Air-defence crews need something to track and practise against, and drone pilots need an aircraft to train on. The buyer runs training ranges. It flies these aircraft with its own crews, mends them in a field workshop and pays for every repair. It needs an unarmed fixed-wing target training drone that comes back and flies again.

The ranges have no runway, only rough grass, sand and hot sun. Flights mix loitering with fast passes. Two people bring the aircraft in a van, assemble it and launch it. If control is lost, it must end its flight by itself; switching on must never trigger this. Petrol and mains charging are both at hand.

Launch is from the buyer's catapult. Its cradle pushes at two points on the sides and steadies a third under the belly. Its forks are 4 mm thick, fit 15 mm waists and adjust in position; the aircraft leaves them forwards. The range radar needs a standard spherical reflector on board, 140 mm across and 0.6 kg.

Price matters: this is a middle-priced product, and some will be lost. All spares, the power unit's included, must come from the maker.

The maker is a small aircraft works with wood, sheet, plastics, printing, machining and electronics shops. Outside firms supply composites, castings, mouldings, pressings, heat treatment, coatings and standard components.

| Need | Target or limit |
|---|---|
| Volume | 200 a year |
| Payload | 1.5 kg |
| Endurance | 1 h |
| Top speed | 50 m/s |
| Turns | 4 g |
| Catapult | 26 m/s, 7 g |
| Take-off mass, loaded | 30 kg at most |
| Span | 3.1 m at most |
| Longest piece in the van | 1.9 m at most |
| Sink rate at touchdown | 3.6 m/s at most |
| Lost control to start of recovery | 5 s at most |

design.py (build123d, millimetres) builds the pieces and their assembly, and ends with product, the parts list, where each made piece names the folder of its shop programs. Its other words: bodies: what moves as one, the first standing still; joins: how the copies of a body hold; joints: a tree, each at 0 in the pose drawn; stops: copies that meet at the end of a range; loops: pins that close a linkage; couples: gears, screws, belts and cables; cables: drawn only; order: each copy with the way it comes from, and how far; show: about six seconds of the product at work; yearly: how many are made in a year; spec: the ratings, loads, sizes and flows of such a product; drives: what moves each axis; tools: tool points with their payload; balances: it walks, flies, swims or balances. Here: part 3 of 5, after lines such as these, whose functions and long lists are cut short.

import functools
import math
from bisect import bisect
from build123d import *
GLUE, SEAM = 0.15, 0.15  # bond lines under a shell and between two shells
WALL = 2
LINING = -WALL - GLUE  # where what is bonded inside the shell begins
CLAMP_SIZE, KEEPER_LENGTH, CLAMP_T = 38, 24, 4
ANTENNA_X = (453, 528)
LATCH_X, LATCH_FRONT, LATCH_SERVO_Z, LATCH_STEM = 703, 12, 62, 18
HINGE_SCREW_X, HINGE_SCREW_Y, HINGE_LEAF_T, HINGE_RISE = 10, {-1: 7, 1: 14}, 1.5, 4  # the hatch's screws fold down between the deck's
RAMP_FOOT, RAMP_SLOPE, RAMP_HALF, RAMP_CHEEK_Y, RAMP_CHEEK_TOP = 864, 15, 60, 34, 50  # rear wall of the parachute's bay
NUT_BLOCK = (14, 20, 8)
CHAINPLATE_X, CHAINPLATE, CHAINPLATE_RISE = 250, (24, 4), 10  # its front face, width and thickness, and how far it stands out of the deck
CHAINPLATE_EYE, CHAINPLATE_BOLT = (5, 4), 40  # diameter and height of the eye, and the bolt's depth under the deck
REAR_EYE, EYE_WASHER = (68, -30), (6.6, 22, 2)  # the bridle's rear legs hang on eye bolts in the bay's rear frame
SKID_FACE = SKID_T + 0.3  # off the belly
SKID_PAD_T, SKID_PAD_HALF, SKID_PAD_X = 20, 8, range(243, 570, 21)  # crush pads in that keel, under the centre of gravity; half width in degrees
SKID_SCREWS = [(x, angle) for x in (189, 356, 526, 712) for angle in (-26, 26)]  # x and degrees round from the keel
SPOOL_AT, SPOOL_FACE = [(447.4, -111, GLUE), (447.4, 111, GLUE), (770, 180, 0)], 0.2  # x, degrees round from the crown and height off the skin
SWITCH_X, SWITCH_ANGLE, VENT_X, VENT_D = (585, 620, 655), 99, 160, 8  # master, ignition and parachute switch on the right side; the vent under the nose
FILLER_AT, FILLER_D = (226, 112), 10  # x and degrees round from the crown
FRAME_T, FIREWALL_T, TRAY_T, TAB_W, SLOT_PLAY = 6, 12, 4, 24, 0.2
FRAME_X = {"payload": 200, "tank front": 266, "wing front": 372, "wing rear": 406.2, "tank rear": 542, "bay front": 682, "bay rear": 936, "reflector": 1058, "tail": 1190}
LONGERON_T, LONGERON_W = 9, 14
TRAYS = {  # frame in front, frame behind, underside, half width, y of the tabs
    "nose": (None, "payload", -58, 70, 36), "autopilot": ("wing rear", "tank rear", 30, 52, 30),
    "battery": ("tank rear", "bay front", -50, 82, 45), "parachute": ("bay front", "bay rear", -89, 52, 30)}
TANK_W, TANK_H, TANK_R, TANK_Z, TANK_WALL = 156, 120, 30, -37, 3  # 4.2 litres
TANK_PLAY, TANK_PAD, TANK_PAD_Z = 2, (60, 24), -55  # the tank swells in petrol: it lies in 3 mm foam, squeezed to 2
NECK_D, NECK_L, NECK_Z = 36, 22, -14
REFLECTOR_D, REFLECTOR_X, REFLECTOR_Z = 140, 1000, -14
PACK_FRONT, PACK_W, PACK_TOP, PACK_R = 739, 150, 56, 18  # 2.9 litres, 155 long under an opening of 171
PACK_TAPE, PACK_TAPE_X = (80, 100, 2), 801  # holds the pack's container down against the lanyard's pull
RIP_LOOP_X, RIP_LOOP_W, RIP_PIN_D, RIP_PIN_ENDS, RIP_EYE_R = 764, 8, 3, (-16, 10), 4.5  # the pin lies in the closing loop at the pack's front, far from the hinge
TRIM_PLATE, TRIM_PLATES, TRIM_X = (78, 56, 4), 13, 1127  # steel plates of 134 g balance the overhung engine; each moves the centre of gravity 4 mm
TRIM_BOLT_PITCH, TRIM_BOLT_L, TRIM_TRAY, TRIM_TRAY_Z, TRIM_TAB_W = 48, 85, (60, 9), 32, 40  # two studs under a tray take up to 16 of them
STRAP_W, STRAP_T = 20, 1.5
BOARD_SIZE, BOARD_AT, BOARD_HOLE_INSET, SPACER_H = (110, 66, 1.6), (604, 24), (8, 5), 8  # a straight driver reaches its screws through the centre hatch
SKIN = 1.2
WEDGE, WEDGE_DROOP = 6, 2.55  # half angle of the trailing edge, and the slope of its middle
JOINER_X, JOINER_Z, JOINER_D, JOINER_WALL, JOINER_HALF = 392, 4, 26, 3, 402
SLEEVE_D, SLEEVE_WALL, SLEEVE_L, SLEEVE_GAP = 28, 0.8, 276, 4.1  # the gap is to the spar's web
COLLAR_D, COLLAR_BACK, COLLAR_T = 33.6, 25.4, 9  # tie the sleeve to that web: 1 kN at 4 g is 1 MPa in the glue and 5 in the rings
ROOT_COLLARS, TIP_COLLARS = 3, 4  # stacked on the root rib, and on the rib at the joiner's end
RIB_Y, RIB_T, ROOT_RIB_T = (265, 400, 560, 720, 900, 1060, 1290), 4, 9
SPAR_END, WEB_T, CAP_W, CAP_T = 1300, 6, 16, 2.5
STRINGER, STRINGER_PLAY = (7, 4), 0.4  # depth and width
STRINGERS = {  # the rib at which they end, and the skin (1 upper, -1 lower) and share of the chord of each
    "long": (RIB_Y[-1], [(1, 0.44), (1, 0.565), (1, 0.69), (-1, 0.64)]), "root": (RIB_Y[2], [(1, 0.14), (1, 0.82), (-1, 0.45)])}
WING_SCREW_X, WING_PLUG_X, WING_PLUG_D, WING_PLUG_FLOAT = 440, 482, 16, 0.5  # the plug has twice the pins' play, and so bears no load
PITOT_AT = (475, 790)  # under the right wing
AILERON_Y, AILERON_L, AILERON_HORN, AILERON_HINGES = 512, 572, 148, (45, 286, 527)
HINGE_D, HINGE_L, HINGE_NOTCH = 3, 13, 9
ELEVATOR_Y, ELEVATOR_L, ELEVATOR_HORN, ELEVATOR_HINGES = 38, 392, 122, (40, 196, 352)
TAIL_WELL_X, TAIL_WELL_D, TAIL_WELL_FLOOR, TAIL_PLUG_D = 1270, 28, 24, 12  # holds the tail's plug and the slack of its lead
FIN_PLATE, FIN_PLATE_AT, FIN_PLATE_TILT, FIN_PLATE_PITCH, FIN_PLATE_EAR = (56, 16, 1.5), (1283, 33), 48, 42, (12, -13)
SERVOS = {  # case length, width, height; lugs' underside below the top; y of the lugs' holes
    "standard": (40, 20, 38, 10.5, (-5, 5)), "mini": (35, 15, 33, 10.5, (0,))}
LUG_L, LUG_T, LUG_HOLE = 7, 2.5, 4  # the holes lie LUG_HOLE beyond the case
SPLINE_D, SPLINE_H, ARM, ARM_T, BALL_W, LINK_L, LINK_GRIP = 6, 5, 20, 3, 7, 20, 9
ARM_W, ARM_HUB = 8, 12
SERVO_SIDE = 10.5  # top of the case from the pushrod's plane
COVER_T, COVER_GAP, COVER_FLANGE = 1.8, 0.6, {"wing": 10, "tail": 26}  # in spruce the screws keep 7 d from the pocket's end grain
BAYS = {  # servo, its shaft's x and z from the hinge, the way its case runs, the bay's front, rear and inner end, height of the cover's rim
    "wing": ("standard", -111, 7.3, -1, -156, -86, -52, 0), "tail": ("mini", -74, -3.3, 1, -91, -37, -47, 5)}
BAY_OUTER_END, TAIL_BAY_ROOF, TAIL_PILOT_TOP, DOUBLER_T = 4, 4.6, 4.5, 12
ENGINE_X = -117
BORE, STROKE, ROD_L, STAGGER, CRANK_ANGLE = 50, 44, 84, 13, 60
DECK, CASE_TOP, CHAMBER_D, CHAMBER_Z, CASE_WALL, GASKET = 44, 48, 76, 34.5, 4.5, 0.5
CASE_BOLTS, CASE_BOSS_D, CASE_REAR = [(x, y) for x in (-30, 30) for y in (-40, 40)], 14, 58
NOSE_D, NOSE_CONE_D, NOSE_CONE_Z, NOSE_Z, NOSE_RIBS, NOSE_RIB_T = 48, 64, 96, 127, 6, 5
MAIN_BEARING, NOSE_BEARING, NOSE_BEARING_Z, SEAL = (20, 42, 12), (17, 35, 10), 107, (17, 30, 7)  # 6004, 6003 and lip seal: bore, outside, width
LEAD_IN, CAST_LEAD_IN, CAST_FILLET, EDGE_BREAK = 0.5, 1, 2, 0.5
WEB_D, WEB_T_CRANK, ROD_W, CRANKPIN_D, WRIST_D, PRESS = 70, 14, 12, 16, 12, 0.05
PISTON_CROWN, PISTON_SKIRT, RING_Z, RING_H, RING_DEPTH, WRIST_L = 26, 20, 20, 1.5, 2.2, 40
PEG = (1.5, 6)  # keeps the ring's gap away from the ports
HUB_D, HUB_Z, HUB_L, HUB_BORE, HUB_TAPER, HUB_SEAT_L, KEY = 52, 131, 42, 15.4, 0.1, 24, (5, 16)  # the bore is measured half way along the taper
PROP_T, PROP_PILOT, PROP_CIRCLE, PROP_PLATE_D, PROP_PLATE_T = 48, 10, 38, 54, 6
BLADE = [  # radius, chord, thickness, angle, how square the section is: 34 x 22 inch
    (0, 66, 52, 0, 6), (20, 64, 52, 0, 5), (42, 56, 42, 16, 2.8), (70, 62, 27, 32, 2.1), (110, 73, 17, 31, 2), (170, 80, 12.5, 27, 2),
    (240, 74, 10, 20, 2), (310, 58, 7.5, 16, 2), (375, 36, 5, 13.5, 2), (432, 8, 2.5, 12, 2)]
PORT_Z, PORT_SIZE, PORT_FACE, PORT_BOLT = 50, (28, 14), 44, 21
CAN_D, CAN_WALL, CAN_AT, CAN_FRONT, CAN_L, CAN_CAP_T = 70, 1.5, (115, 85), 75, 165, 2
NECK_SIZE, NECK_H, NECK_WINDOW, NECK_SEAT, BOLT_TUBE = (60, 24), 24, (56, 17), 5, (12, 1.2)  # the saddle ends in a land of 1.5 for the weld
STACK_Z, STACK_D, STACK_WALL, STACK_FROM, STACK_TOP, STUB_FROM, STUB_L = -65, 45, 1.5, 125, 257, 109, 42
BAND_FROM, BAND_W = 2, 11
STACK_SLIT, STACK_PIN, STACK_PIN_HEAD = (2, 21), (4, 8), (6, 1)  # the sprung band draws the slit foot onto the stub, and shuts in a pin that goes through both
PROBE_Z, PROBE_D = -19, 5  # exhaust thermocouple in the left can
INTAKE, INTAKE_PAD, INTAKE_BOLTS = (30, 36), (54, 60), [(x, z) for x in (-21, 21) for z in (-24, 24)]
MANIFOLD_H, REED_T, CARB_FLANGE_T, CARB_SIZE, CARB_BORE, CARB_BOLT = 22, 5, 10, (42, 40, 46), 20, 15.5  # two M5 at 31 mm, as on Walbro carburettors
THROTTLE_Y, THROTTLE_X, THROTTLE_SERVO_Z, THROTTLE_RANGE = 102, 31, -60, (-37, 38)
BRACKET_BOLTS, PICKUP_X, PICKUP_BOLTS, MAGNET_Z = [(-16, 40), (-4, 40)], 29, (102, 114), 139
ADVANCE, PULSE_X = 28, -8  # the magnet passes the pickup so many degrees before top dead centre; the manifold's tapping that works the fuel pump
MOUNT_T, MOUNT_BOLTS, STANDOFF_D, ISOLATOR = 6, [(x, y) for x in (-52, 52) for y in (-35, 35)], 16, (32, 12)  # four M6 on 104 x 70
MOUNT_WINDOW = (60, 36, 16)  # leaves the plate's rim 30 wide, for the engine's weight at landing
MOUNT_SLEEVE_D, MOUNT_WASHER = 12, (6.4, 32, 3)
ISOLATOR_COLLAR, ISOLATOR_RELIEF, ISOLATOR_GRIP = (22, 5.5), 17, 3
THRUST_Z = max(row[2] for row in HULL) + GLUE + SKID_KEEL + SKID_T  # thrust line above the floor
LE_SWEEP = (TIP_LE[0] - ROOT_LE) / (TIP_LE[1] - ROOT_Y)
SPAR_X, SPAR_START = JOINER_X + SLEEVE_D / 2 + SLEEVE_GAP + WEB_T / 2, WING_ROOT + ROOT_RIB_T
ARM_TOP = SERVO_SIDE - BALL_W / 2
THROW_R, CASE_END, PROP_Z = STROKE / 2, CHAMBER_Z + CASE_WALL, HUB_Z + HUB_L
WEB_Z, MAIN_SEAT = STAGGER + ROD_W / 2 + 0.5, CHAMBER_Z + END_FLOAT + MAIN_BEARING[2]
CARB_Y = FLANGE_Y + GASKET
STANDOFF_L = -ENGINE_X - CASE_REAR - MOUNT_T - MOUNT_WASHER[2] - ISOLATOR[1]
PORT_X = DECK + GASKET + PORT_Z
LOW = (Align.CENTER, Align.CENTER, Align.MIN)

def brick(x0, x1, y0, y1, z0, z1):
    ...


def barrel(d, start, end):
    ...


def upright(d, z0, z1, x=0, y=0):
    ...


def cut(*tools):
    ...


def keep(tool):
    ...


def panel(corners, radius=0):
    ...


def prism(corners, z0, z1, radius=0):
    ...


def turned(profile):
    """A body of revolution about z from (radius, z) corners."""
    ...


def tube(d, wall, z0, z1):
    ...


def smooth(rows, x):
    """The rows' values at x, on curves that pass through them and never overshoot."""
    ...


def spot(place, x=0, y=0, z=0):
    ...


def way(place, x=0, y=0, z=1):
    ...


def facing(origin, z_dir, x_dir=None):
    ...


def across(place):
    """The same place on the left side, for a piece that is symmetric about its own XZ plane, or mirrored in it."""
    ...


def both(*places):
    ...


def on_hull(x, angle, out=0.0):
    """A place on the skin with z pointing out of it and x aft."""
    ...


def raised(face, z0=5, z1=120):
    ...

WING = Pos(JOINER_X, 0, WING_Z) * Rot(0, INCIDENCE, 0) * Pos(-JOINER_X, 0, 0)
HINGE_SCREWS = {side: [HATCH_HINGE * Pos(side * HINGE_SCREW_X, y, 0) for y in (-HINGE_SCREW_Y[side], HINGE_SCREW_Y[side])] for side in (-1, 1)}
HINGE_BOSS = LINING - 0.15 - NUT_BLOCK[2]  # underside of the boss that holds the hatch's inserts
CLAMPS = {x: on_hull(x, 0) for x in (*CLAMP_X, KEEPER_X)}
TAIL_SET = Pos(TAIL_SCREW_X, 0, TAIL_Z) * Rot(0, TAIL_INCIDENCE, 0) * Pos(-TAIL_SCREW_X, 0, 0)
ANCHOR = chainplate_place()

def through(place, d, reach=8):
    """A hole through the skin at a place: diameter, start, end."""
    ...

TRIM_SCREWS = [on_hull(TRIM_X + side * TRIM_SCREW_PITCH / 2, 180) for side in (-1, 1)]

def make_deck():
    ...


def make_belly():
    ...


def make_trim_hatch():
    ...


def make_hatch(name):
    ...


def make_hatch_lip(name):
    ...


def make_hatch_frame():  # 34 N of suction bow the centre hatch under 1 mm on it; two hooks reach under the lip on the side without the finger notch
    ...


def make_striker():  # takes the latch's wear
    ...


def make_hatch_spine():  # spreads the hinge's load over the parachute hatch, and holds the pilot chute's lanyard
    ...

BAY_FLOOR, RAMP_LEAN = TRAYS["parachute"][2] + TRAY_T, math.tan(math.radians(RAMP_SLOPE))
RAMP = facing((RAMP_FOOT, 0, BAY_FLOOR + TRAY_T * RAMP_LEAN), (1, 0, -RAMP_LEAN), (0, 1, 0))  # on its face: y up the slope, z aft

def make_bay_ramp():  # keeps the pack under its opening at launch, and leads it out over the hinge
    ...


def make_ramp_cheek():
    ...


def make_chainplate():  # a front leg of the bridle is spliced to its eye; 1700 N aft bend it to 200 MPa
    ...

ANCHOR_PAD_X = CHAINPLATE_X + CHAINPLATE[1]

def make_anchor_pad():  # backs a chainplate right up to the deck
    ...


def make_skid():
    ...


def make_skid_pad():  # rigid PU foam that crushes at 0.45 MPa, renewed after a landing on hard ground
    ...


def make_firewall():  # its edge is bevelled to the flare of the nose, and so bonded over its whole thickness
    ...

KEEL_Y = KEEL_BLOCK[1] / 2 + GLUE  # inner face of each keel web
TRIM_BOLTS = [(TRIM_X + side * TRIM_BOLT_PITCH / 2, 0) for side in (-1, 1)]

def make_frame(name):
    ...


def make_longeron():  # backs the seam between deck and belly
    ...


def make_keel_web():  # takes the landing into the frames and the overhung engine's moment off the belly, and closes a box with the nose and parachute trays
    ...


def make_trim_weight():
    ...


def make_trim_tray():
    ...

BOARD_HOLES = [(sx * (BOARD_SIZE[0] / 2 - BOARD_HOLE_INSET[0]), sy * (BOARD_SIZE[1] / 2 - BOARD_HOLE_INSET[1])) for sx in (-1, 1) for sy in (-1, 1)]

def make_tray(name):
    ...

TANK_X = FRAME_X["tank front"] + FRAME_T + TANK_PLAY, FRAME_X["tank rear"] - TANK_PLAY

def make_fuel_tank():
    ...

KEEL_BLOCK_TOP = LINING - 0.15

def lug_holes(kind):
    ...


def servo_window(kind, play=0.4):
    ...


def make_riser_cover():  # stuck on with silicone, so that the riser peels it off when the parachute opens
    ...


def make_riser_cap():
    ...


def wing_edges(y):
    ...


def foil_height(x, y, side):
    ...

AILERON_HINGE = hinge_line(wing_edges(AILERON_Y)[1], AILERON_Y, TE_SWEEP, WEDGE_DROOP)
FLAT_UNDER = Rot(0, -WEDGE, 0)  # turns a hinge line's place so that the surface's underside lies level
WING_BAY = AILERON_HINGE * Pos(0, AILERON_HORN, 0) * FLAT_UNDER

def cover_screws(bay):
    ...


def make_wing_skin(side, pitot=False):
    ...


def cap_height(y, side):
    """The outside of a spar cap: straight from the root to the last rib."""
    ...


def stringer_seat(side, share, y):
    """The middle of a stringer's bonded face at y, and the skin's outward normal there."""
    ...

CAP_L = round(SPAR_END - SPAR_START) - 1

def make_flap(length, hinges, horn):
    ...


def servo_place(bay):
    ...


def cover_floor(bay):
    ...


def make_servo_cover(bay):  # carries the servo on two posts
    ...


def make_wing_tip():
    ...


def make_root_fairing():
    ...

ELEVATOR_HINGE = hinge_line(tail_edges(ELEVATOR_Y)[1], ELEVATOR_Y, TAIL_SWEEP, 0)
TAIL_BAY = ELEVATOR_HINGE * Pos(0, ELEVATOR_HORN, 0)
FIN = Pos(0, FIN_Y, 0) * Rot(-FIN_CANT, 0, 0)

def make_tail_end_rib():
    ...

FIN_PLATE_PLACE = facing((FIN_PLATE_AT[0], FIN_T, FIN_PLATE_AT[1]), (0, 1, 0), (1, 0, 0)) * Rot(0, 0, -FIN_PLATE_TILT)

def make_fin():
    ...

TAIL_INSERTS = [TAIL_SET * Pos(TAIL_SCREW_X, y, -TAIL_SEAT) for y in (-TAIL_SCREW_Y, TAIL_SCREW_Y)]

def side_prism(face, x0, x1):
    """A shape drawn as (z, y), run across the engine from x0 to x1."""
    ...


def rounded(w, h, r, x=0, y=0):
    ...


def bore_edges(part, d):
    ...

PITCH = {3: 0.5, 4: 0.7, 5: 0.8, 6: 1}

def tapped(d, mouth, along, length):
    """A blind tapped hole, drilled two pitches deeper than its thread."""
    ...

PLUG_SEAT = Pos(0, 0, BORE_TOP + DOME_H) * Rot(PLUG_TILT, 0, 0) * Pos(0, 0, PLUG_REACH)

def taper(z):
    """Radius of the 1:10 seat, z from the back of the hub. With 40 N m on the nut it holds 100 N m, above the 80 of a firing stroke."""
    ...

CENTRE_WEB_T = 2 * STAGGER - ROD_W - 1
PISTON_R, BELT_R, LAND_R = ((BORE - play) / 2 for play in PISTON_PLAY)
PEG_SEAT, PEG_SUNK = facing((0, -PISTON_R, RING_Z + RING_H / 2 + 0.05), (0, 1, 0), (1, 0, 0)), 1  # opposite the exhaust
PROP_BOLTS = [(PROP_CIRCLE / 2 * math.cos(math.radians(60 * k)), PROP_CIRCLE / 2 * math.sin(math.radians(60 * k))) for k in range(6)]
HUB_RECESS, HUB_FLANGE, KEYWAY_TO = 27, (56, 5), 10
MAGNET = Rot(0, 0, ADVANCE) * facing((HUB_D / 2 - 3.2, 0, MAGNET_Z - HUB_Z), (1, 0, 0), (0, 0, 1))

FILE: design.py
MAGNET_HOLE = 6.1, spot(MAGNET, z=3.2), spot(MAGNET)


def hub_taps():
    return [(5, (x, y, HUB_L), (0, 0, -1), 13) for x, y in PROP_BOLTS]


def make_drive_hub():
    r = HUB_D / 2
    with BuildPart() as part:
        add(turned([(taper(LEAD_IN), LEAD_IN), (taper(0) + LEAD_IN, 0), (r - 1, 0), (r, 1), (r, HUB_L - HUB_FLANGE[1]), (HUB_FLANGE[0] / 2, HUB_L - HUB_FLANGE[1]), (HUB_FLANGE[0] / 2, HUB_L),
                    (HUB_RECESS / 2, HUB_L), (HUB_RECESS / 2, HUB_SEAT_L), (taper(HUB_SEAT_L), HUB_SEAT_L)]))
        chamfer(bore_edges(part, HUB_FLANGE[0]) + bore_edges(part, HUB_RECESS).sort_by(Axis.Z)[-1:], EDGE_BREAK)
        cut(brick(0, KEYWAY_TO, -KEY[0] / 2, KEY[0] / 2, 0, HUB_SEAT_L), *(tapped(*t) for t in hub_taps()))
        cut(barrel(*MAGNET_HOLE))
    return part.part


def plate_profile():
    r = PROP_PLATE_D / 2
    return [(r, 0), (r, PROP_PLATE_T - 2), (r - 2, PROP_PLATE_T), (12, PROP_PLATE_T), (7, PROP_PLATE_T + 5)]


def make_propeller_plate():
    with BuildPart() as part:
        add(turned([(0, 0), *plate_profile(), (0, plate_profile()[-1][1])]))
        cut(*(upright(5.5, 0, PROP_PLATE_T, x, y) for x, y in PROP_BOLTS))
    return part.part


def blade_section(x):
    chord, thick, angle, full = smooth(BLADE, abs(x))
    hand, wing, points = math.copysign(1, x), min(max((abs(x) - 30) / 70, 0), 1), []
    for turn in range(90, 450, 15):
        c, s = math.cos(math.radians(turn)), math.sin(math.radians(turn))
        r = (abs(c) ** full + abs(s) ** full) ** (-1 / full)
        points.append(spot(Rot(hand * angle, 0, 0), x, chord / 2 * r * c, thick / 2 * (r * s * (1 + 0.4 * hand * wing * c) + 0.6 * wing * (s * s - 0.5))))
    return Wire([Edge.make_spline(points, periodic=True, parameters=list(range(len(points) + 1)), scale=False)])


def blades():
    return Solid.make_loft([blade_section(x) for x in sorted({side * row[0] for row in BLADE for side in (-1, 1)})])


def make_propeller():  # balanced on a mandrel after painting, to 0.1 g at the tip
    with BuildPart() as part:
        add(blades())
        keep(brick(-500, 500, -60, 60, -PROP_T / 2, PROP_T / 2))
        cut(upright(PROP_PILOT, -PROP_T, PROP_T), *(upright(5.5, -PROP_T, PROP_T, x, y) for x, y in PROP_BOLTS))
    return part.part


PULSE = facing((PULSE_X, INTAKE_PAD[1] / 2, MANIFOLD_H / 2), (0, 1, 0), (1, 0, 0))  # under the reeds, so it feels the crankcase
PULSE_DEPTH = (INTAKE_PAD[1] - INTAKE[1]) / 2


def make_manifold():
    with BuildPart() as part:
        with BuildSketch():
            RectangleRounded(*INTAKE_PAD, 6)
            RectangleRounded(*INTAKE, 5, mode=Mode.SUBTRACT)
            with Locations(INTAKE_BOLTS):
                Circle(4.5 / 2, mode=Mode.SUBTRACT)
        extrude(amount=MANIFOLD_H)
        cut(PULSE * upright(5, -PULSE_DEPTH - 1, 0))
    return part.part


def make_carburettor_flange():
    with BuildPart() as part:
        with BuildSketch():
            RectangleRounded(*INTAKE_PAD, 6)
            Circle(CARB_BORE / 2, mode=Mode.SUBTRACT)
            with Locations(INTAKE_BOLTS):
                Circle(4.5 / 2, mode=Mode.SUBTRACT)
            with GridLocations(0, 2 * CARB_BOLT, 1, 2):
                Circle(5 / 2, mode=Mode.SUBTRACT)
        extrude(amount=CARB_FLANGE_T)
    return part.part


THROTTLE_SERVO = facing((THROTTLE_X - SERVO_SIDE, THROTTLE_Y, THROTTLE_SERVO_Z), (1, 0, 0), (0, 0, -1))


def make_throttle_bracket():
    length, width, _, lug, _ = SERVOS["mini"]
    plate, x = -CASE_REAR - MOUNT_T, THROTTLE_X - SERVO_SIDE - lug
    front, rear = THROTTLE_SERVO_Z + width / 2 + 10, THROTTLE_SERVO_Z - length + width / 2 - 10
    outline = [(plate, 33), (plate, 54), (front, 82), (front, THROTTLE_Y + 12), (rear, THROTTLE_Y + 12), (rear, 82), (plate - 14, 33)]
    with BuildPart() as part:
        add(side_prism(panel(outline, 2), x - 7, x))
        add(brick(-23, x, 33, 47, plate - 5, plate))
        cut(THROTTLE_SERVO * servo_window("mini"), *(THROTTLE_SERVO * upright(2.3, -20, 0, *h) for h in lug_holes("mini")))
        cut(*(upright(4.5, plate - 6, plate, *h) for h in BRACKET_BOLTS))
    return part.part


def make_mount_plate():
    with BuildPart() as part:
        with BuildSketch():
            RectangleRounded(2 * MOUNT_BOLTS[-1][0] + 20, 2 * CASE_TOP + 2, 12)
            RectangleRounded(*MOUNT_WINDOW, mode=Mode.SUBTRACT)
            for bolts, d in ((MOUNT_BOLTS, 6.6), (CASE_BOLTS, 5.5), (BRACKET_BOLTS, 4)):
                with Locations(bolts):
                    Circle(d / 2, mode=Mode.SUBTRACT)
        extrude(amount=MOUNT_T)
    return part.part


STANDOFF_THREAD = 16

def make_standoff():
    r = STANDOFF_D / 2
    with BuildPart() as part:
        add(turned([(0, 0), (r - 0.5, 0), (r, 0.5), (r, STANDOFF_L - 0.5), (r - 0.5, STANDOFF_L), (0, STANDOFF_L)]))
        cut(upright(6 - PITCH[6], 0, STANDOFF_L), upright(6, 0, STANDOFF_THREAD), upright(6, STANDOFF_L - STANDOFF_THREAD, STANDOFF_L))
    return part.part


TUBE_X, PORT_TOP = PORT_X - CAN_AT[0], PORT_FACE + GASKET  # bolt tubes from the can's axis; the neck's foot above the crank
STACK_L, STACK_PIN_Z = STACK_TOP - STACK_FROM, BAND_FROM + BAND_W / 2
STUB_D, STUB_WALL, STUB_SEAT = 43, 2, STACK_D - 2 * STACK_WALL - 0.2
STUB_COLLAR_D, STUB_COLLAR = 47, (CAN_AT[1] + CAN_D // 2 - STUB_FROM + 0.1, STACK_FROM - STUB_FROM)  # it sits on the can, and the stack on it
PROBE = facing((CAN_D / 2, 0, PROBE_Z), (1, 0, 0), (0, 0, 1))


def can_openings(side):
    """In the can of the left (1) or right (-1) silencer, as outlines in (x, z): those on top, and the inlet below."""
    x, z = side * TUBE_X, -side * STAGGER
    tops = [Pos(0, STACK_Z) * Face(Wire.make_circle(STUB_D / 2 + 0.1)), *(Pos(x, z + dz) * Face(Wire.make_circle(BOLT_TUBE[0] / 2 + 0.1)) for dz in (-PORT_BOLT, PORT_BOLT))]
    return tops, rounded(*NECK_WINDOW[::-1], 4.5, x, z)


def make_silencer_can(side):
    tops, inlet = can_openings(side)
    with BuildPart() as part:
        add(tube(CAN_D, CAN_WALL, CAN_FRONT - CAN_L, CAN_FRONT))
        cut(*(Solid.extrude(Plane.XZ * face, (0, CAN_D, 0)) for face in tops), Solid.extrude(Plane.XZ * inlet, (0, -CAN_D, 0)))
        if side > 0:
            cut(barrel(*through(PROBE, PROBE_D)))
    return part.part


def make_silencer_cap():
    with BuildPart() as part:
        Cylinder(CAN_D / 2 - CAN_WALL - 0.1, CAN_CAP_T, align=LOW)
    return part.part


def make_silencer_neck():
    with BuildPart() as part:
        Box(*NECK_SIZE, NECK_H, align=LOW)
        cut(barrel(CAN_D + 0.2, (-40, -TUBE_X, CAN_AT[1] - PORT_TOP), (40, -TUBE_X, CAN_AT[1] - PORT_TOP)), raised(rounded(*PORT_SIZE, 4.5), -1, 40))
        cut(*(upright(d, z, 40, x) for x in (-PORT_BOLT, PORT_BOLT) for d, z in ((5.5, 0), (BOLT_TUBE[0] + 0.2, NECK_SEAT))))
    return part.part


TUBE_MITRE = round(math.degrees(math.asin(-TUBE_X / (CAN_D / 2))))
TUBE_L = round(CAN_AT[1] + math.sqrt((CAN_D / 2) ** 2 - TUBE_X ** 2) - PORT_TOP - NECK_SEAT + 0.3, 1)


def make_bolt_tube():  # lets the key through the can to the silencer's screw
    with BuildPart() as part:
        add(tube(*BOLT_TUBE, 0, TUBE_L + 10))
        split(bisect_by=Plane((0, 0, TUBE_L), z_dir=(-math.tan(math.radians(TUBE_MITRE)), 0, 1)), keep=Keep.BOTTOM)
    return part.part


def stub_seat():
    r, top = STUB_COLLAR_D / 2, STUB_COLLAR[1]
    return [(r, STUB_COLLAR[0]), (r, top - 1), (r - 1, top), (STUB_SEAT / 2, top), (STUB_SEAT / 2, STUB_L - 2), (STUB_SEAT / 2 - 0.6, STUB_L)]


def pin_hole(d, z):
    """For the stack's pin or its head, opposite the slit."""
    return d + 0.1, (-STACK_D / 2, 0, z), (6 - STACK_D / 2, 0, z)


def make_outlet_stub():
    r = STUB_D / 2
    with BuildPart() as part:
        add(turned([(r - STUB_WALL, 0), (r, 0), (r, STUB_COLLAR[0]), *stub_seat(), (r - STUB_WALL, STUB_L)]))
        cut(barrel(*pin_hole(STACK_PIN[0], STUB_COLLAR[1] + STACK_PIN_Z)))
    return part.part


def make_stack():  # of the stub's own metal, so that its fit is the same hot and cold
    width, length = STACK_SLIT
    with BuildPart() as part:
        add(tube(STACK_D, STACK_WALL, 0, STACK_L))
        with BuildSketch(Plane.YZ):
            SlotOverall(2 * length, width, rotation=90)
        extrude(amount=STACK_D, mode=Mode.SUBTRACT)
        cut(barrel(*pin_hole(STACK_PIN_HEAD[0], STACK_PIN_Z)))
    return part.part


def make_sleeve(length):
    return tube(SLEEVE_D, SLEEVE_WALL, 0, length)


def make_sleeve_plug():  # keeps the joiner centred
    with BuildPart() as part:
        Cylinder(SLEEVE_D / 2 - SLEEVE_WALL - 0.1, RIB_T, align=LOW)
    return part.part


def make_joiner():
    with BuildPart() as part:
        add(tube(JOINER_D, JOINER_WALL, 0, 2 * JOINER_HALF))
        chamfer(bore_edges(part, JOINER_D), 2 * LEAD_IN)
    return part.part


def make_power_board():
    with BuildPart() as part:
        with BuildSketch():
            Rectangle(*BOARD_SIZE[:2])
            with Locations(BOARD_HOLES):
                Circle(3.2 / 2, mode=Mode.SUBTRACT)
        extrude(amount=BOARD_SIZE[2])
    return part.part


# ================================================================ bought parts

def shank(d, length):
    return [(0, -length), (0.38 * d, -length), (d / 2, 0.12 * d - length), (d / 2, 0)]


def hexagon(flats, z0, z1):
    return prism([(flats / math.sqrt(3) * math.cos(k * math.pi / 3), flats / math.sqrt(3) * math.sin(k * math.pi / 3)) for k in range(6)], z0, z1)


def make_cap_screw(d, length):  # ISO 4762
    r, key = {3: (2.75, 2.5), 4: (3.5, 3), 5: (4.25, 4), 6: (5, 5)}[d]
    with BuildPart() as part:
        add(turned(shank(d, length) + [(r, 0), (r, 0.9 * d), (0.9 * r, d), (0, d)]))
        cut(hexagon(key, 0.45 * d, d))
    return part.part


def make_button_screw(d, length):  # ISO 7380
    r, h, key = {3: (2.85, 1.65, 2), 4: (3.8, 2.2, 2.5), 6: (5.25, 3.3, 4)}[d]
    with BuildPart() as part:
        add(turned(shank(d, length) + [(r, 0), (r, 0.15 * h), (0.9 * r, 0.4 * h), (0.7 * r, 0.75 * h), (0.45 * r, h), (0, h)]))
        cut(hexagon(key, 0.4 * h, h))
    return part.part


def make_tapping_screw(d, length):
    r, h = 0.95 * d, 0.83 * d
    return turned([(0, -length), (0.1 * d, -length), (d / 2, 0.8 * d - length), (d / 2, 0), (r, 0), (r, 0.55 * h), (0.65 * r, h), (0, h)])


def make_wood_screw(d, length):
    return turned([(0, -length), (0.1, -length), (d / 2, 1.2 * d - length), (d / 2, -d / 2), (d, 0), (0, 0)])


def make_nut(d, flats, h, collar=0):
    with BuildPart() as part:
        add(hexagon(flats, 0, h))
        if collar:
            add(upright(0.9 * flats, h, h + collar))
        cut(upright(d, 0, h + collar))
    return part.part


def make_ring(bore, outside, h):
    return tube(outside, (outside - bore) / 2, 0, h)


def make_pin(d, length):
    return turned([(0, 0), (0.4 * d, 0), (d / 2, 0.1 * d), (d / 2, length - 0.1 * d), (0.4 * d, length), (0, length)])


def make_stud(d, length):
    return turned(shank(d, length) + [(0, 0)])


def make_insert(d, length):
    return tube(d + 1, 0.5, -length, 0)


def make_bearing_ring(size, outer):
    bore, outside, width = size
    middle = bore + 0.32 * (outside - bore)
    return make_ring(middle + 0.5, outside, width) if outer else make_ring(bore, middle, width)


def make_split_ring(bore, outside, h, gap):
    with BuildPart() as part:
        add(make_ring(bore, outside, h))
        cut(brick(-gap / 2, gap / 2, -outside, 0, 0, h))
    return part.part


def make_piston_ring():  # drawn as it sits in the plated bore; its ends are notched for the peg
    with BuildPart() as part:
        add(make_split_ring(BORE - 2 * RING_DEPTH + 0.2, BORE, RING_H, 0.5))
        cut(brick(-PEG[0] / 2 - 0.1, PEG[0] / 2 + 0.1, PEG_SUNK - PISTON_R - 0.1, 0, 0, RING_H))
    return part.part


def make_key():
    with BuildPart() as part:
        with BuildSketch(Plane.YZ):
            SlotOverall(KEY[1], KEY[0], rotation=90)
        extrude(amount=KEY[0])
    return part.part


def make_unit(size, radius=4):
    with BuildPart() as part:
        Box(*size, align=LOW)
        fillet(part.edges().filter_by(Axis.Z), radius)
    return part.part


def make_strap(size):
    with BuildPart() as part:
        for grow, mode in ((STRAP_T, Mode.ADD), (0, Mode.SUBTRACT)):
            add(brick(-STRAP_W / 2, STRAP_W / 2, -size[1] / 2 - 0.1 - grow, size[1] / 2 + 0.1 + grow, -TRAY_T - grow, size[2] + grow), mode=mode)
    return part.part


PACK_FLOOR, RIP_PIN = BAY_FLOOR + PACK_TAPE[2], Pos(RIP_LOOP_X, 0, PACK_TOP + RIP_PIN_D / 2 + 0.1)


def make_parachute():
    with BuildPart() as part:
        with BuildSketch(Plane.XZ):
            Polygon((PACK_FRONT, PACK_FLOOR), (RAMP_FOOT, PACK_FLOOR), (RAMP_FOOT + (PACK_TOP - PACK_FLOOR) * RAMP_LEAN, PACK_TOP), (PACK_FRONT, PACK_TOP), align=None)
        extrude(amount=PACK_W / 2, both=True)
        fillet(part.edges(), PACK_R)
        for d, mode in ((RIP_PIN_D + 3, Mode.ADD), (RIP_PIN_D + 0.1, Mode.SUBTRACT)):  # closing loop
            add(RIP_PIN * barrel(d, (-RIP_LOOP_W / 2, 0, 0), (RIP_LOOP_W / 2, 0, 0)), mode=mode)
    return part.part


def make_rip_pin():
    tip, neck = RIP_PIN_ENDS
    with BuildPart() as part:
        add(barrel(RIP_PIN_D, (tip, 0, 0), (neck, 0, 0)))
        with Locations((neck + RIP_EYE_R, 0)):
            Torus(RIP_EYE_R, RIP_PIN_D / 2 - 0.2)
    return part.part


def make_eye_bolt():
    with BuildPart() as part:
        add(turned(shank(6, 20) + [(7, 0), (7, 3), (4, 5), (0, 5)]))
        with Locations(Pos(0, 0, 12) * Rot(90, 0, 0)):
            Torus(7.5, 2.5)
    return part.part


def make_tail_connector(plug):
    with BuildPart() as part:
        add([upright(TAIL_PLUG_D, 2, 12)] if plug else [upright(TAIL_PLUG_D, -12, 0), upright(TAIL_PLUG_D + 4, 0, 2)])
    return part.part


def make_reflector():
    with BuildPart() as part:
        Sphere(REFLECTOR_D / 2)
    return part.part


ANTENNA_PITCH = ANTENNA_X[1] - ANTENNA_X[0]


def make_antenna():
    with BuildPart() as part:
        add(raised(rounded(ANTENNA_PITCH + 14, 36, 6), -12, -0.6))
        for x in (-ANTENNA_PITCH / 2, ANTENNA_PITCH / 2):
            add(upright(8, -1, 0, x))
            cut(upright(3, -8, 0, x))
    return part.part


def make_pitot():
    with BuildPart() as part:
        add([upright(14, 0, 2), upright(7.6, -6, 1), upright(5, 1, 26), barrel(6, (-45, 0, 24), (6, 0, 24))])
    return part.part


def make_switch():
    with BuildPart() as part:
        add([brick(-6.5, 6.5, -4, 4, -13, -3), brick(-5, 5, -0.4, 0.4, -18, -13), upright(8, -3, -WALL - 0.1), upright(6, -3, 5), upright(3, 5, 14)])
    return part.part


def make_tank_stopper():
    bore = NECK_D / 2 - TANK_WALL
    with BuildPart() as part:
        add(turned([(0, -12), (bore, -12), (bore, 0), (NECK_D / 2, 0), (NECK_D / 2, 3), (0, 3)]))
        with PolarLocations(8, 3):
            Cylinder(2, 12, align=LOW)  # feed, filler and vent
    return part.part


def make_tank_band():
    with BuildPart() as part:
        with BuildSketch():
            RectangleRounded(TANK_W + 2 * TANK_PLAY, TANK_H + 2 * TANK_PLAY, TANK_R + TANK_PLAY)
            RectangleRounded(TANK_W, TANK_H, TANK_R, mode=Mode.SUBTRACT)
        extrude(amount=FRAME_T)
    return part.part


def make_filler_valve():
    r = FILLER_D / 2
    return turned([(1.5, -22), (2, -22), (2, -14), (r + 2, -14), (r + 2, -WALL - 0.3), (r, -WALL - 0.3), (r, 6), (3, 6), (3, 0), (0, 0), (0, -10), (1.5, -10)])


def make_pulse_nipple():
    with BuildPart() as part:
        add([upright(5, -6, 0), hexagon(7, 0, 3), upright(4, 3, 12)])
        cut(upright(2, -6, 12))
    return part.part


def make_board_spacer():
    with BuildPart() as part:
        add([hexagon(5.5, 0, SPACER_H), upright(3, -SPACER_H, 0)])
        cut(upright(3, 2, SPACER_H))
    return part.part


def make_grommet(d, bore):
    return turned([(bore / 2, -FIREWALL_T), (d / 2, -FIREWALL_T), (d / 2, 0), (d / 2 + 2.5, 0), (d / 2 + 2.5, 2), (bore / 2, 2)])


def make_isolator():  # it grips the sleeve only at the washer, so that its whole height shears
    (d, h), (collar, reach), bore, relief = ISOLATOR, ISOLATOR_COLLAR, MOUNT_SLEEVE_D / 2, ISOLATOR_RELIEF / 2
    return turned([(relief, -reach), (collar / 2, -reach), (collar / 2, 0), (d / 2, 0), (d / 2, h), (bore, h), (bore, h - ISOLATOR_GRIP), (relief, h - 2 * ISOLATOR_GRIP)])


def make_vent_grommet():
    r = VENT_D / 2
    return turned([(2.5, -WALL - 2), (r, -WALL - 2), (r, 0), (r + 2, 0), (r + 2, 1.5), (2.5, 1.5)])


def make_tee_nut():
    return turned([(3, -8), (3.75, -8), (3.75, 0), (8.5, 0), (8.5, 1.2), (3, 1.2)])


WING_SCREW_L = 50


def make_thumb_screw():
    return turned(shank(6, WING_SCREW_L) + [(9.5, 0), (10, 0.5), (10, 5.5), (9.5, 6), (0, 6)])


def make_wing_plug():
    with BuildPart() as part:
        add([upright(WING_PLUG_D - 0.2, 0, ROOT_RIB_T), upright(12, -9, 0) & brick(-6, 4.5, -6, 6, -9, 0)])
    return part.part


def make_wing_socket():
    with BuildPart() as part:
        add(upright(WING_PLUG_D - 0.2, -14, 0))
        cut(upright(12 + 2 * WING_PLUG_FLOAT, -10, 0) & brick(-7, 4.5 + WING_PLUG_FLOAT, -7, 7, -10, 0))
    return part.part


def make_servo(kind):
    length, width, height, lug, _ = SERVOS[kind]
    middle = (length - width) / 2
    with BuildPart() as part:
        add(raised(rounded(length, width, 1.5, middle), -height, 0))
        add(raised(rounded(length + 2 * LUG_L, width - 2, 1.5, middle), -lug, LUG_T - lug))
        cut(upright(SPLINE_D + 0.1, -8, 0), *(upright(3.2, -lug, 0, x, y) for x, y in lug_holes(kind)))
    return part.part


def make_servo_output():  # 25-tooth spline
    return turned([(0, -7.9), (SPLINE_D / 2, -7.9), (SPLINE_D / 2, SPLINE_H), (1.5, SPLINE_H), (1.5, 0), (0, 0)])


def lever():
    with BuildPart() as part:
        with BuildSketch(Plane.XY.offset(ARM_TOP)):
            with Locations((ARM / 2, 0)):
                SlotCenterToCenter(ARM, ARM_W)
            with Locations((ARM, 0)):
                Circle(3 / 2, mode=Mode.SUBTRACT)
        extrude(amount=-ARM_T)
        add(upright(ARM_HUB, 1, ARM_TOP))
    return part.part


def make_servo_arm():
    with BuildPart() as part:
        add(lever())
        cut(upright(SPLINE_D, 0, SPLINE_H), upright(3.2, 0, ARM_TOP))
    return part.part


def make_link():
    with BuildPart() as part:
        add([barrel(10, (0, -2, 0), (0, 2, 0)), brick(3, 9, -2, 2, -2.6, 2.6), barrel(5.6, (8, 0, 0), (LINK_L, 0, 0))])
        cut(barrel(6.1, (0, -3, 0), (0, 3, 0)), barrel(3, (LINK_L - LINK_GRIP - 1, 0, 0), (LINK_L, 0, 0)))
    return part.part


def make_link_ball():
    with BuildPart() as part:
        add(barrel(6, (0, -BALL_W / 2, 0), (0, BALL_W / 2, 0)))
        add([barrel(7.5, (0, side * 2.1, 0), (0, side * BALL_W / 2, 0)) for side in (-1, 1)])
        cut(barrel(3.1, (0, -BALL_W, 0), (0, BALL_W, 0)))
    return part.part


def make_hinge_point(moving):
    side = 1 if moving else -1
    with BuildPart() as part:
        add(barrel(HINGE_D, (side * 2.3, 0, 0), (side * HINGE_L, 0, 0)))
        if moving:
            add([barrel(4, (0, -0.9, 0), (0, 0.9, 0)), brick(0, 3, -0.9, 0.9, -1, 1)])
            cut(barrel(1.6, (0, -1, 0), (0, 1, 0)))
        else:
            add([barrel(4, (0, -2.3, 0), (0, 2.3, 0)), brick(-2.9, 0, -2.3, 2.3, -1, 1)])
            cut(barrel(4.3, (0, -1, 0), (0, 1, 0)))
            add(barrel(1.5, (0, -2, 0), (0, 2, 0)))
    return part.part


def make_hatch_hinge(moving):  # its spring lies inside the knuckles, and lifts the hatch's front edge into the wind
    side, half = (-1 if moving else 1), CLAMP_SIZE / 2
    with BuildPart() as part:
        add(brick(*sorted((side * 3.3, side * 15)), -half, half, 0, HINGE_LEAF_T))
        for y0, y1 in [(-6.8, 6.8)] if moving else [(-half, -7), (7, half)]:
            add([barrel(6, (0, y0, HINGE_RISE), (0, y1, HINGE_RISE)), brick(*sorted((side * 0.5, side * 4)), y0, y1, 0, HINGE_RISE)])
        add(barrel(2.6 if moving else 2.5, (0, -8, HINGE_RISE), (0, 8, HINGE_RISE)), mode=Mode.SUBTRACT if moving else Mode.ADD)
        cut(*(upright(4.4, -1, 3, side * HINGE_SCREW_X, y) for y in (-HINGE_SCREW_Y[side], HINGE_SCREW_Y[side])))
    return part.part


def make_spark_plug():
    with BuildPart() as part:
        add([turned([(0, -8.6), (5, -8.6), (5, 0), (6.8, 0), (6.8, 1.2), (4.5, 1.2), (4.5, 24), (2, 24), (2, 29), (0, 29)]), hexagon(14, 1.2, 7)])
    return part.part


CAP_ELBOW = (26, 0, 28)


def make_plug_cap():
    with BuildPart() as part:
        add([turned([(0, 8), (9, 8), (9, 19), (7.5, 21), (7.5, 33), (6, 35), (0, 35)]), barrel(11, (0, 0, CAP_ELBOW[2]), CAP_ELBOW)])
        cut(upright(9, 8, 29))
    return part.part


def make_reed_valve():
    with BuildPart() as part:
        add(raised(rounded(*INTAKE_PAD, 6), 0, REED_T))
        for grow, mode in ((0, Mode.ADD), (-2, Mode.SUBTRACT)):
            cage = panel([(-13 - grow, -15 - grow, REED_T), (13 + grow, -15 - grow, REED_T), (13 + grow, -15 - grow, -1), (3.5 + grow, -15 - grow, -19),
                          (-3.5 - grow, -15 - grow, -19), (-13 - grow, -15 - grow, -1)])
            add(Solid.extrude(cage, (0, 30 + 2 * grow, 0)), mode=mode)
        cut(*(upright(4.5, 0, REED_T, x, y) for x, y in INTAKE_BOLTS))
    return part.part


FUEL_INLET, PULSE_INLET = (-12, 38, -35), (-12, 14, -35)


def make_carburettor():
    (w, l, h), shaft = CARB_SIZE, THROTTLE_Y - CARB_Y
    with BuildPart() as part:
        add(Solid.extrude(Plane.XZ * rounded(w, l + 1, 6), (0, h, 0)))
        add([raised(rounded(w, 40, 7, 0, 25.5), l / 2, 31), upright(32, 31, 34, 0, 25.5), upright(12, 34, 35.5, 0, 25.5), raised(rounded(36, 36, 5, 0, 25.5), -26, -l / 2)])  # diaphragm and pump covers
        add([upright(6, 31, 33, x, 25.5 + y) for x in (-16, 16) for y in (-15, 15)] + [barrel(5, (*inlet[:2], -25), inlet) for inlet in (FUEL_INLET, PULSE_INLET)])
        add([barrel(6, (w / 2 - 1, 36, z), (w / 2 + 2.5, 36, z)) for z in (-8, 8)])  # mixture needles
        cut(barrel(CARB_BORE + 0.5, (0, 0, 0), (0, h, 0)), barrel(6.1, (-w, shaft, 0), (w, shaft, 0)), *(barrel(5.3, (0, 0, z), (0, h, z)) for z in (-CARB_BOLT, CARB_BOLT)))
        add(Pos(0, h - 9, 0) * Rot(-15, 0, 0) * brick(-11, 11, -7.5, 7.5, -0.6, 0.6))  # choke, open
    return part.part


def make_throttle():
    middle = SERVO_SIDE - THROTTLE_X
    with BuildPart() as part:
        add([lever(), upright(6, middle - CARB_SIZE[0] / 2, 2), Pos(0, 0, middle) * Rot(0, 0, 45) * barrel(CARB_BORE, (-0.4, 0, 0), (0.4, 0, 0))])
    return part.part


def make_pickup():
    with BuildPart() as part:
        add([brick(-5, 5, PICKUP_BOLTS[0] - 5, MAGNET_Z + 4, 0, 3), brick(-5, 5, NOSE_Z - 4, MAGNET_Z + 4, -1.5, 6)])
        cut(*(upright(3.3, 0, 3, 0, z) for z in PICKUP_BOLTS))
    return part.part


def make_band_clamp():
    r, z = STACK_D / 2, BAND_W / 2
    with BuildPart() as part:
        add([tube(STACK_D + 1.6, 0.8, 0, BAND_W), brick(r + 0.2, r + 7, -7, 7, 0.5, BAND_W - 0.5), barrel(6, (r + 4, 7, z), (r + 4, 12, z))])
    return part.part


def make_stack_pin():
    (d, length), (head, height) = STACK_PIN, STACK_PIN_HEAD
    return turned([(0, -length), (d / 2 - 0.3, -length), (d / 2, 0.3 - length), (d / 2, 0), (head / 2, 0), (head / 2, height), (0, height)])


def make_exhaust_probe():
    return turned([(0, -16), (1.5, -16), (1.5, -3), (PROBE_D / 2 - 0.05, -3), (PROBE_D / 2 - 0.05, 0), (3.5, 0), (3.5, 3), (2, 4), (2, 8), (0, 8)])


# ================================================================ places

BODY = Pos(0, 0, THRUST_Z)
WINGS, TAIL = BODY * WING, BODY * TAIL_SET
ENGINE = BODY * facing((ENGINE_X, 0, 0), (-1, 0, 0), (0, -1, 0))
FRAMES = {name: BODY * Plane.YZ.offset(x).location for name, x in {"firewall": 0, **FRAME_X}.items()}
LONGERONS = [BODY * Rot(180, 0, 0) * Pos(0, 0, -LONGERON_T / 2), BODY * Pos(0, 0, -LONGERON_T / 2)]


def on_tray(name, at, up=0):
    return BODY * Pos(*at, TRAYS[name][2] + TRAY_T + up)


# Each screw through the skin: its place, the thickness under its head, and how far its nut block lies below the place
SKIN_SCREWS = ([(BODY * p, CLAMP_T + 0.05, LINING - WALL - GLUE) for p in CLAMPS.values()]
               + [(BODY * p, HINGE_LEAF_T, LINING - WALL - 0.45) for p in HINGE_SCREWS[1]]
               + [(BODY * on_hull(x, 180 + angle) * Rot(0, 0, 90), SKID_FACE, LINING - 0.25) for x, angle in SKID_SCREWS]
               + [(BODY * p, GLUE + WALL + 0.05, LINING - 0.55) for p in TRIM_SCREWS])
NUT_BLOCKS = [p * Pos(0, 0, under) for p, _, under in SKIN_SCREWS]
HINGE_SEATS = [BODY * p for p in HINGE_SCREWS[-1]]
M4_INSERTS = [p * Pos(0, 0, 6 - NUT_BLOCK[2]) for p in NUT_BLOCKS] + [p * Pos(0, 0, HINGE_BOSS + 6) for p in HINGE_SEATS] + [BODY * p for p in TAIL_INSERTS]
KEEL_WEBS = [BODY * Plane.XZ.offset(y).location for y in (KEEL_Y, -KEEL_Y - FRAME_T)]
SKID_PADS = [BODY * on_hull(x, 180) * facing((-SKID_PAD_T / 2, 0, 0), (1, 0, 0), (0, -1, 0)) for x in SKID_PAD_X]
ANCHORS = [BODY * facing((CHAINPLATE_X, side * ANCHOR.position.Y, ANCHOR.position.Z), (1, 0, 0), [v * s for v, s in zip(way(ANCHOR, 1, 0, 0), (1, 1, side))]) for side in (-1, 1)]
ANCHOR_PADS = [FRAMES["tank front"] * Rot(0, 180, 0), BODY * Plane.YZ.offset(ANCHOR_PAD_X).location]
EYE_BOLTS = [FRAMES["bay rear"] * Pos(side * REAR_EYE[0], REAR_EYE[1]) for side in (-1, 1)]
TAIL_PLUG = BODY * Pos(TAIL_WELL_X, 0, TAIL_WELL_FLOOR)
TRIM_NUTS = [BODY * Pos(*at, TRIM_TRAY_Z + TRIM_TRAY[1]) for at in TRIM_BOLTS]
TRIM_STACK = [BODY * Pos(TRIM_X, 0, TRIM_TRAY_Z - k * TRIM_PLATE[2]) for k in range(1, TRIM_PLATES + 1)]
SPOOLS = [BODY * on_hull(*at) for at in SPOOL_AT]
KEEL_BLOCKS = [p * Pos(0, 0, KEEL_BLOCK_TOP) for p in SPOOLS]
ANTENNA = BODY * on_hull(sum(ANTENNA_X) / 2, 0, -WALL - 0.2)
SWITCHES = [BODY * on_hull(x, SWITCH_ANGLE, 0.02) for x in SWITCH_X]
VENT, FILLER = BODY * on_hull(VENT_X, 180), BODY * on_hull(*FILLER_AT, 0.02)
LATCH = BODY * facing((LATCH_X, 0, LATCH_SERVO_Z), (0, 0, 1), (0, 1, 0))
BOARD = on_tray("battery", BOARD_AT, SPACER_H)
STOPPER = BODY * facing((TANK_X[0] - NECK_L, 0, NECK_Z), (-1, 0, 0), (0, 0, 1))


def spanwise(x, y, z=JOINER_Z):
    """A place in the right wing with z pointing outboard."""
    return WINGS * facing((x, y, z), (0, 1, 0), (1, 0, 0))


def ribs(y, thickness):
    return [WINGS * Plane.XZ.offset(side * -y - thickness / 2).location for side in (-1, 1)]


def spar_cap(side):
    start, end = (Vector(SPAR_X, y, side * (cap_height(y, side) - CAP_T / 2)) for y in (SPAR_START + 0.3, SPAR_END))
    return WINGS * facing(start, end - start, (1, 0, 0))


def stringers(kind):
    """Left, then right; x points out through the skin."""
    end, rows = STRINGERS[kind]
    seats = [[stringer_seat(*row, y) for y in (SPAR_START + 0.4, end)] for row in rows]
    places = [facing(a, b - a, (b - a).cross(normal).cross(b - a)) * Pos(-STRINGER[0] / 2, 0) for (a, normal), (b, _) in seats]
    return both(*(WINGS * p for p in places))


WEBS = [WINGS * facing((SPAR_X - side * WEB_T / 2, 0, 0), (side, 0, 0), (0, side, 0)) for side in (-1, 1)]
COLLAR_Y = [SPAR_START + COLLAR_T * k for k in range(ROOT_COLLARS)] + [RIB_Y[1] - RIB_T / 2 - COLLAR_T * k for k in range(TIP_COLLARS, 0, -1)]
NOSE_STRIP_PLACE = WINGS * Pos(wing_edges(SPAR_START)[0], SPAR_START) * Rot(0, 0, -math.degrees(math.atan(LE_SWEEP))) * Pos(0, CAP_L / 2 + 1)
DOUBLERS = [WINGS * WING_BAY * Pos(0, 0, cover_floor("wing"))]
DOUBLERS.insert(0, across(DOUBLERS[0]) * Pos(0, 0, DOUBLER_T) * Rot(180, 0, 0))
PITOT = WINGS * Pos(*PITOT_AT, -foil_height(*PITOT_AT, -1) - SKIN - 0.15) * Rot(0, WEDGE_DROOP - WEDGE, 0) * Rot(180, 0, 0)
FINS = both(TAIL * FIN)
FIN_PLATES = [across(FINS[1] * FIN_PLATE_PLACE) * Pos(0, 0, FIN_PLATE[2]) * Rot(180, 0, 0), FINS[1] * FIN_PLATE_PLACE]

# The four surfaces: left and right aileron, left and right elevator
SURFACES = ["left aileron", "right aileron", "left elevator", "right elevator"]
HINGE_LINES = both(WINGS * AILERON_HINGE) + both(TAIL * ELEVATOR_HINGE)
FLAPS = [line * FLAT_UNDER for line in HINGE_LINES]
HINGES = [p for line, row in ((WINGS * AILERON_HINGE, AILERON_HINGES), (TAIL * ELEVATOR_HINGE, ELEVATOR_HINGES)) for p in both(*(line * Pos(0, y, 0) for y in row))]
HORNS = both(WINGS * WING_BAY) + both(TAIL * TAIL_BAY * FLAT_UNDER)
COVERS = both(WINGS * WING_BAY) + both(TAIL * TAIL_BAY)


def linkage(servo, pivot, horn, hand=lambda place: place):
    """Places in a parallelogram linkage. pivot and horn lie on its two axes, with y along them and the levers toward -z."""
    ends = [p * Pos(0, 0, -ARM) for p in (pivot, horn)]
    run, axis = ends[1].position - ends[0].position, Vector(way(pivot, 0, 1, 0))
    line = facing(ends[0].position, run.cross(axis), run)
    length = 2 * math.floor(run.length / 2 - LINK_L + LINK_GRIP)
    lever = facing((0, -SERVO_SIDE, 0), (0, 1, 0), (0, 0, -1))
    places = {"servo": servo, "arm": pivot * lever, "lever": horn * lever, "line": line, "far link": line * Pos(run.length, 0, 0) * Rot(0, 180, 0),
              "rod": line * facing(((run.length + length) / 2, 0, 0), (1, 0, 0), (0, 0, 1)), "near nut": line * facing((LINK_L, 0, 0), (1, 0, 0), (0, 0, 1)),
              "far nut": line * facing((run.length - LINK_L, 0, 0), (-1, 0, 0), (0, 0, 1)), "near pin": ends[0] * Rot(-90, 0, 0), "far pin": ends[1] * Rot(-90, 0, 0), "pivot": pivot}
    return {"length": length, **{name: hand(place) for name, place in places.items()}}


THROTTLE_AXES = [ENGINE * facing((THROTTLE_X, THROTTLE_Y, z), (0, -1, 0), (0, 0, -1)) for z in (THROTTLE_SERVO_Z, 0)]

LINKAGES = [linkage(bay * servo_place(name), bay * Pos(BAYS[name][1], 0, BAYS[name][2]) * tilt, bay * tilt, hand)
            for name, bay, tilt in (("wing", WINGS * WING_BAY, Location()), ("tail", TAIL * TAIL_BAY, FLAT_UNDER)) for hand in (across, lambda place: place)]
LINKAGES.append(linkage(ENGINE * THROTTLE_SERVO, *THROTTLE_AXES))
SERVO_PLACES = [(kind, k["servo"]) for kind, k in zip(("standard", "standard", "mini", "mini", "mini"), LINKAGES)] + [("mini", LATCH)]
LUG_SCREWS = [[place * Pos(x, y, LUG_T - SERVOS[kind][3]) for x, y in lug_holes(kind)] for kind, place in SERVO_PLACES]


def cover_screw_places(bay, place):
    return both(*(place * facing((x, y, cover_floor(bay) - COVER_T), (0, 0, -1), (1, 0, 0)) for x, y in cover_screws(bay)))


# Engine: left first, then right
SIDES = [ENGINE, ENGINE * Rot(0, 180, 0)]
CRANK = ENGINE * Rot(0, 0, CRANK_ANGLE)
FRONT_CRANK, HUB = CRANK * Rot(0, 0, 180), CRANK * Rot(0, 0, 180) * Pos(0, 0, HUB_Z)
ROD_SWING = math.asin(THROW_R * math.sin(math.radians(CRANK_ANGLE)) / ROD_L)
WRIST_X = THROW_R * math.cos(math.radians(CRANK_ANGLE)) + ROD_L * math.cos(ROD_SWING)
RODS = [ENGINE * Rot(0, 0, turn + CRANK_ANGLE) * Pos(THROW_R, 0, z) * Rot(0, 0, -CRANK_ANGLE - math.degrees(ROD_SWING)) for turn, z in ((0, -STAGGER), (180, STAGGER))]
CRANKPIN_L = WEB_Z + WEB_T_CRANK + CENTRE_WEB_T / 2
CRANKPINS = [CRANK * Rot(0, turn, 0) * Pos(THROW_R, 0, CENTRE_WEB_T / 2 - CRANKPIN_L) for turn in (0, 180)]
CYLINDERS = [side * facing((DECK + GASKET, 0, -STAGGER), (1, 0, 0), (0, 0, -1)) for side in SIDES]
PISTONS = [c * Pos(0, 0, WRIST_X - DECK - GASKET) for c in CYLINDERS]
PLUGS = [c * PLUG_SEAT for c in CYLINDERS]
PLUG_CAPS = [p * Rot(0, 0, turn) for p, turn in zip(PLUGS, (0, 180))]
MAIN_BEARINGS = [ENGINE * Pos(0, 0, MAIN_SEAT - MAIN_BEARING[2]), ENGINE * Pos(0, 0, -MAIN_SEAT)]
NECKS = [side * facing((PORT_X, PORT_TOP, -STAGGER), (0, 1, 0), (0, 0, 1)) for side in SIDES]
NECK_SEATS = [n * Pos(x, 0, NECK_SEAT) * Rot(0, 0, 90) for n in NECKS for x in (-PORT_BOLT, PORT_BOLT)]
CANS = [ENGINE * Pos(side * CAN_AT[0], CAN_AT[1], 0) for side in (1, -1)]
STACKS = [ENGINE * facing((side * CAN_AT[0], 0, STACK_Z), (0, 1, 0), (-side, 0, -1)) for side in (1, -1)]
TOP = ENGINE * facing((0, 0, 0), (0, 1, 0), (1, 0, 0))  # z up from the crank
MANIFOLD = TOP * Pos(0, 0, CASE_TOP + GASKET)
PICKUP = ENGINE * facing((-PICKUP_X, 0, 0), (-1, 0, 0), (0, 1, 0)) * Rot(0, 0, 180)
MOUNTS = [ENGINE * Pos(x, y, 0) for x, y in MOUNT_BOLTS]
PLATE_BACK, AFT = -CASE_REAR - MOUNT_T, Rot(180, 0, 0)
ISOLATORS = [m * Pos(0, 0, ENGINE_X) for m in MOUNTS] + [m * Pos(0, 0, ENGINE_X - FIREWALL_T) * AFT for m in MOUNTS]

if __name__ == "__main__":
    wing_frame, upper_skin, lower_skin, tip, fairing = make_frame("wing front"), make_wing_skin(1), make_wing_skin(-1), make_wing_tip(), make_root_fairing()
    aileron, elevator = make_flap(AILERON_L, AILERON_HINGES, AILERON_HORN), make_flap(ELEVATOR_L, ELEVATOR_HINGES, ELEVATOR_HORN)
    wing_cover, tail_cover, end_rib, fin, riser_cover, riser_cap = make_servo_cover("wing"), make_servo_cover("tail"), make_tail_end_rib(), make_fin(), make_riser_cover(), make_riser_cap()

    def copies(piece, places):
        return [place * piece for place in places]

    assembly = Compound(children=[
        BODY * make_belly(),  # Belly-1
        BODY * make_deck(),  # Deck-1
        BODY * make_hatch("nose"),  # Nose hatch-1
        BODY * make_hatch("centre"),  # Centre hatch-1
        BODY * make_hatch("parachute"),  # Parachute hatch-1
        BODY * make_hatch_frame(),  # Hatch frame-1
        BODY * make_striker(),  # Striker-1
        BODY * make_trim_hatch(),  # Trim hatch-1
        BODY * make_hatch_lip("nose"),  # Nose lip-1
        BODY * make_hatch_lip("centre"),  # Centre lip-1
        BODY * make_hatch_lip("parachute"),  # Parachute lip-1
        BODY * make_skid(),  # Skid-1
        *copies(make_skid_pad(), SKID_PADS),  # Skid pad
        FRAMES["firewall"] * make_firewall(),  # Firewall-1
        FRAMES["payload"] * make_frame("payload"),  # Payload frame-1
        FRAMES["tank front"] * make_frame("tank front"),  # Tank front frame-1
        FRAMES["wing front"] * wing_frame,  # Wing front frame-1
        FRAMES["wing rear"] * make_frame("wing rear"),  # Wing rear frame-1
        FRAMES["tank rear"] * make_frame("tank rear"),  # Tank rear frame-1
        FRAMES["bay front"] * make_frame("bay front"),  # Bay front frame-1
        FRAMES["bay rear"] * make_frame("bay rear"),  # Bay rear frame-1
        FRAMES["reflector"] * make_frame("reflector"),  # Reflector frame-1
        FRAMES["tail"] * make_frame("tail"),  # Tail frame-1
        *copies(make_longeron(), LONGERONS),  # Longeron
        *copies(make_keel_web(), KEEL_WEBS),  # Keel web
        BODY * Pos(0, 0, TRIM_TRAY_Z) * make_trim_tray(),  # Trim tray-1
        *copies(make_trim_weight(), TRIM_STACK),  # Trim weight
        *copies(make_stud(6, TRIM_BOLT_L), [p * Pos(0, 0, 2) for p in TRIM_NUTS]),  # Trim bolt
        *copies(make_nut(6, 10, 5.2, 1.8), [TRIM_STACK[-1] * Pos(x - TRIM_X, y) * AFT for x, y in TRIM_BOLTS] + [p * Pos(0, 0, FRAME_T + EYE_WASHER[2]) for p in EYE_BOLTS]),  # M6 lock nut
        *copies(make_eye_bolt(), [p * AFT for p in EYE_BOLTS]),  # Eye bolt
        *copies(make_ring(*EYE_WASHER), [p * Pos(0, 0, FRAME_T) for p in EYE_BOLTS]),  # Eye washer
        *copies(make_chainplate(), [p * Pos(0, CHAINPLATE_RISE) for p in ANCHORS]),  # Chainplate
        *copies(make_anchor_pad(), ANCHOR_PADS),  # Anchor pad
        *copies(make_cap_screw(6, 25), [p * Pos(0, -CHAINPLATE_BOLT) * AFT for p in ANCHORS]),  # Chainplate screw
        BODY * RAMP * make_bay_ramp(),  # Bay ramp-1
        *copies(make_ramp_cheek(), [BODY * Plane.XZ.offset(y).location for y in (RAMP_CHEEK_Y, -RAMP_CHEEK_Y - TRAY_T)]),  # Ramp cheek
        BODY * make_hatch_spine(),  # Hatch spine-1
        on_tray("nose", (0, 0), -TRAY_T) * make_tray("nose"),  # Nose tray-1
        on_tray("autopilot", (0, 0), -TRAY_T) * make_tray("autopilot"),  # Autopilot tray-1
        on_tray("battery", (0, 0), -TRAY_T) * make_tray("battery"),  # Battery tray-1
        on_tray("parachute", (0, 0), -TRAY_T) * make_tray("parachute"),  # Parachute tray-1
        BODY * make_fuel_tank(),  # Fuel tank-1
        STOPPER * make_tank_stopper(),  # Tank stopper-1
        *copies(make_tank_band(), [FRAMES[name] * Pos(0, TANK_Z, 0) for name in ("wing front", "wing rear")]),  # Tank band
        *copies(make_unit((*TANK_PAD, TANK_PLAY)), [FRAMES[name] * Pos(0, TANK_PAD_Z, z) for name, z in (("tank front", FRAME_T), ("tank rear", -TANK_PLAY))]),  # Tank pad
        FILLER * make_filler_valve(),  # Filler valve-1
        FILLER * make_nut(FILLER_D, 16, 5),  # Filler nut-1
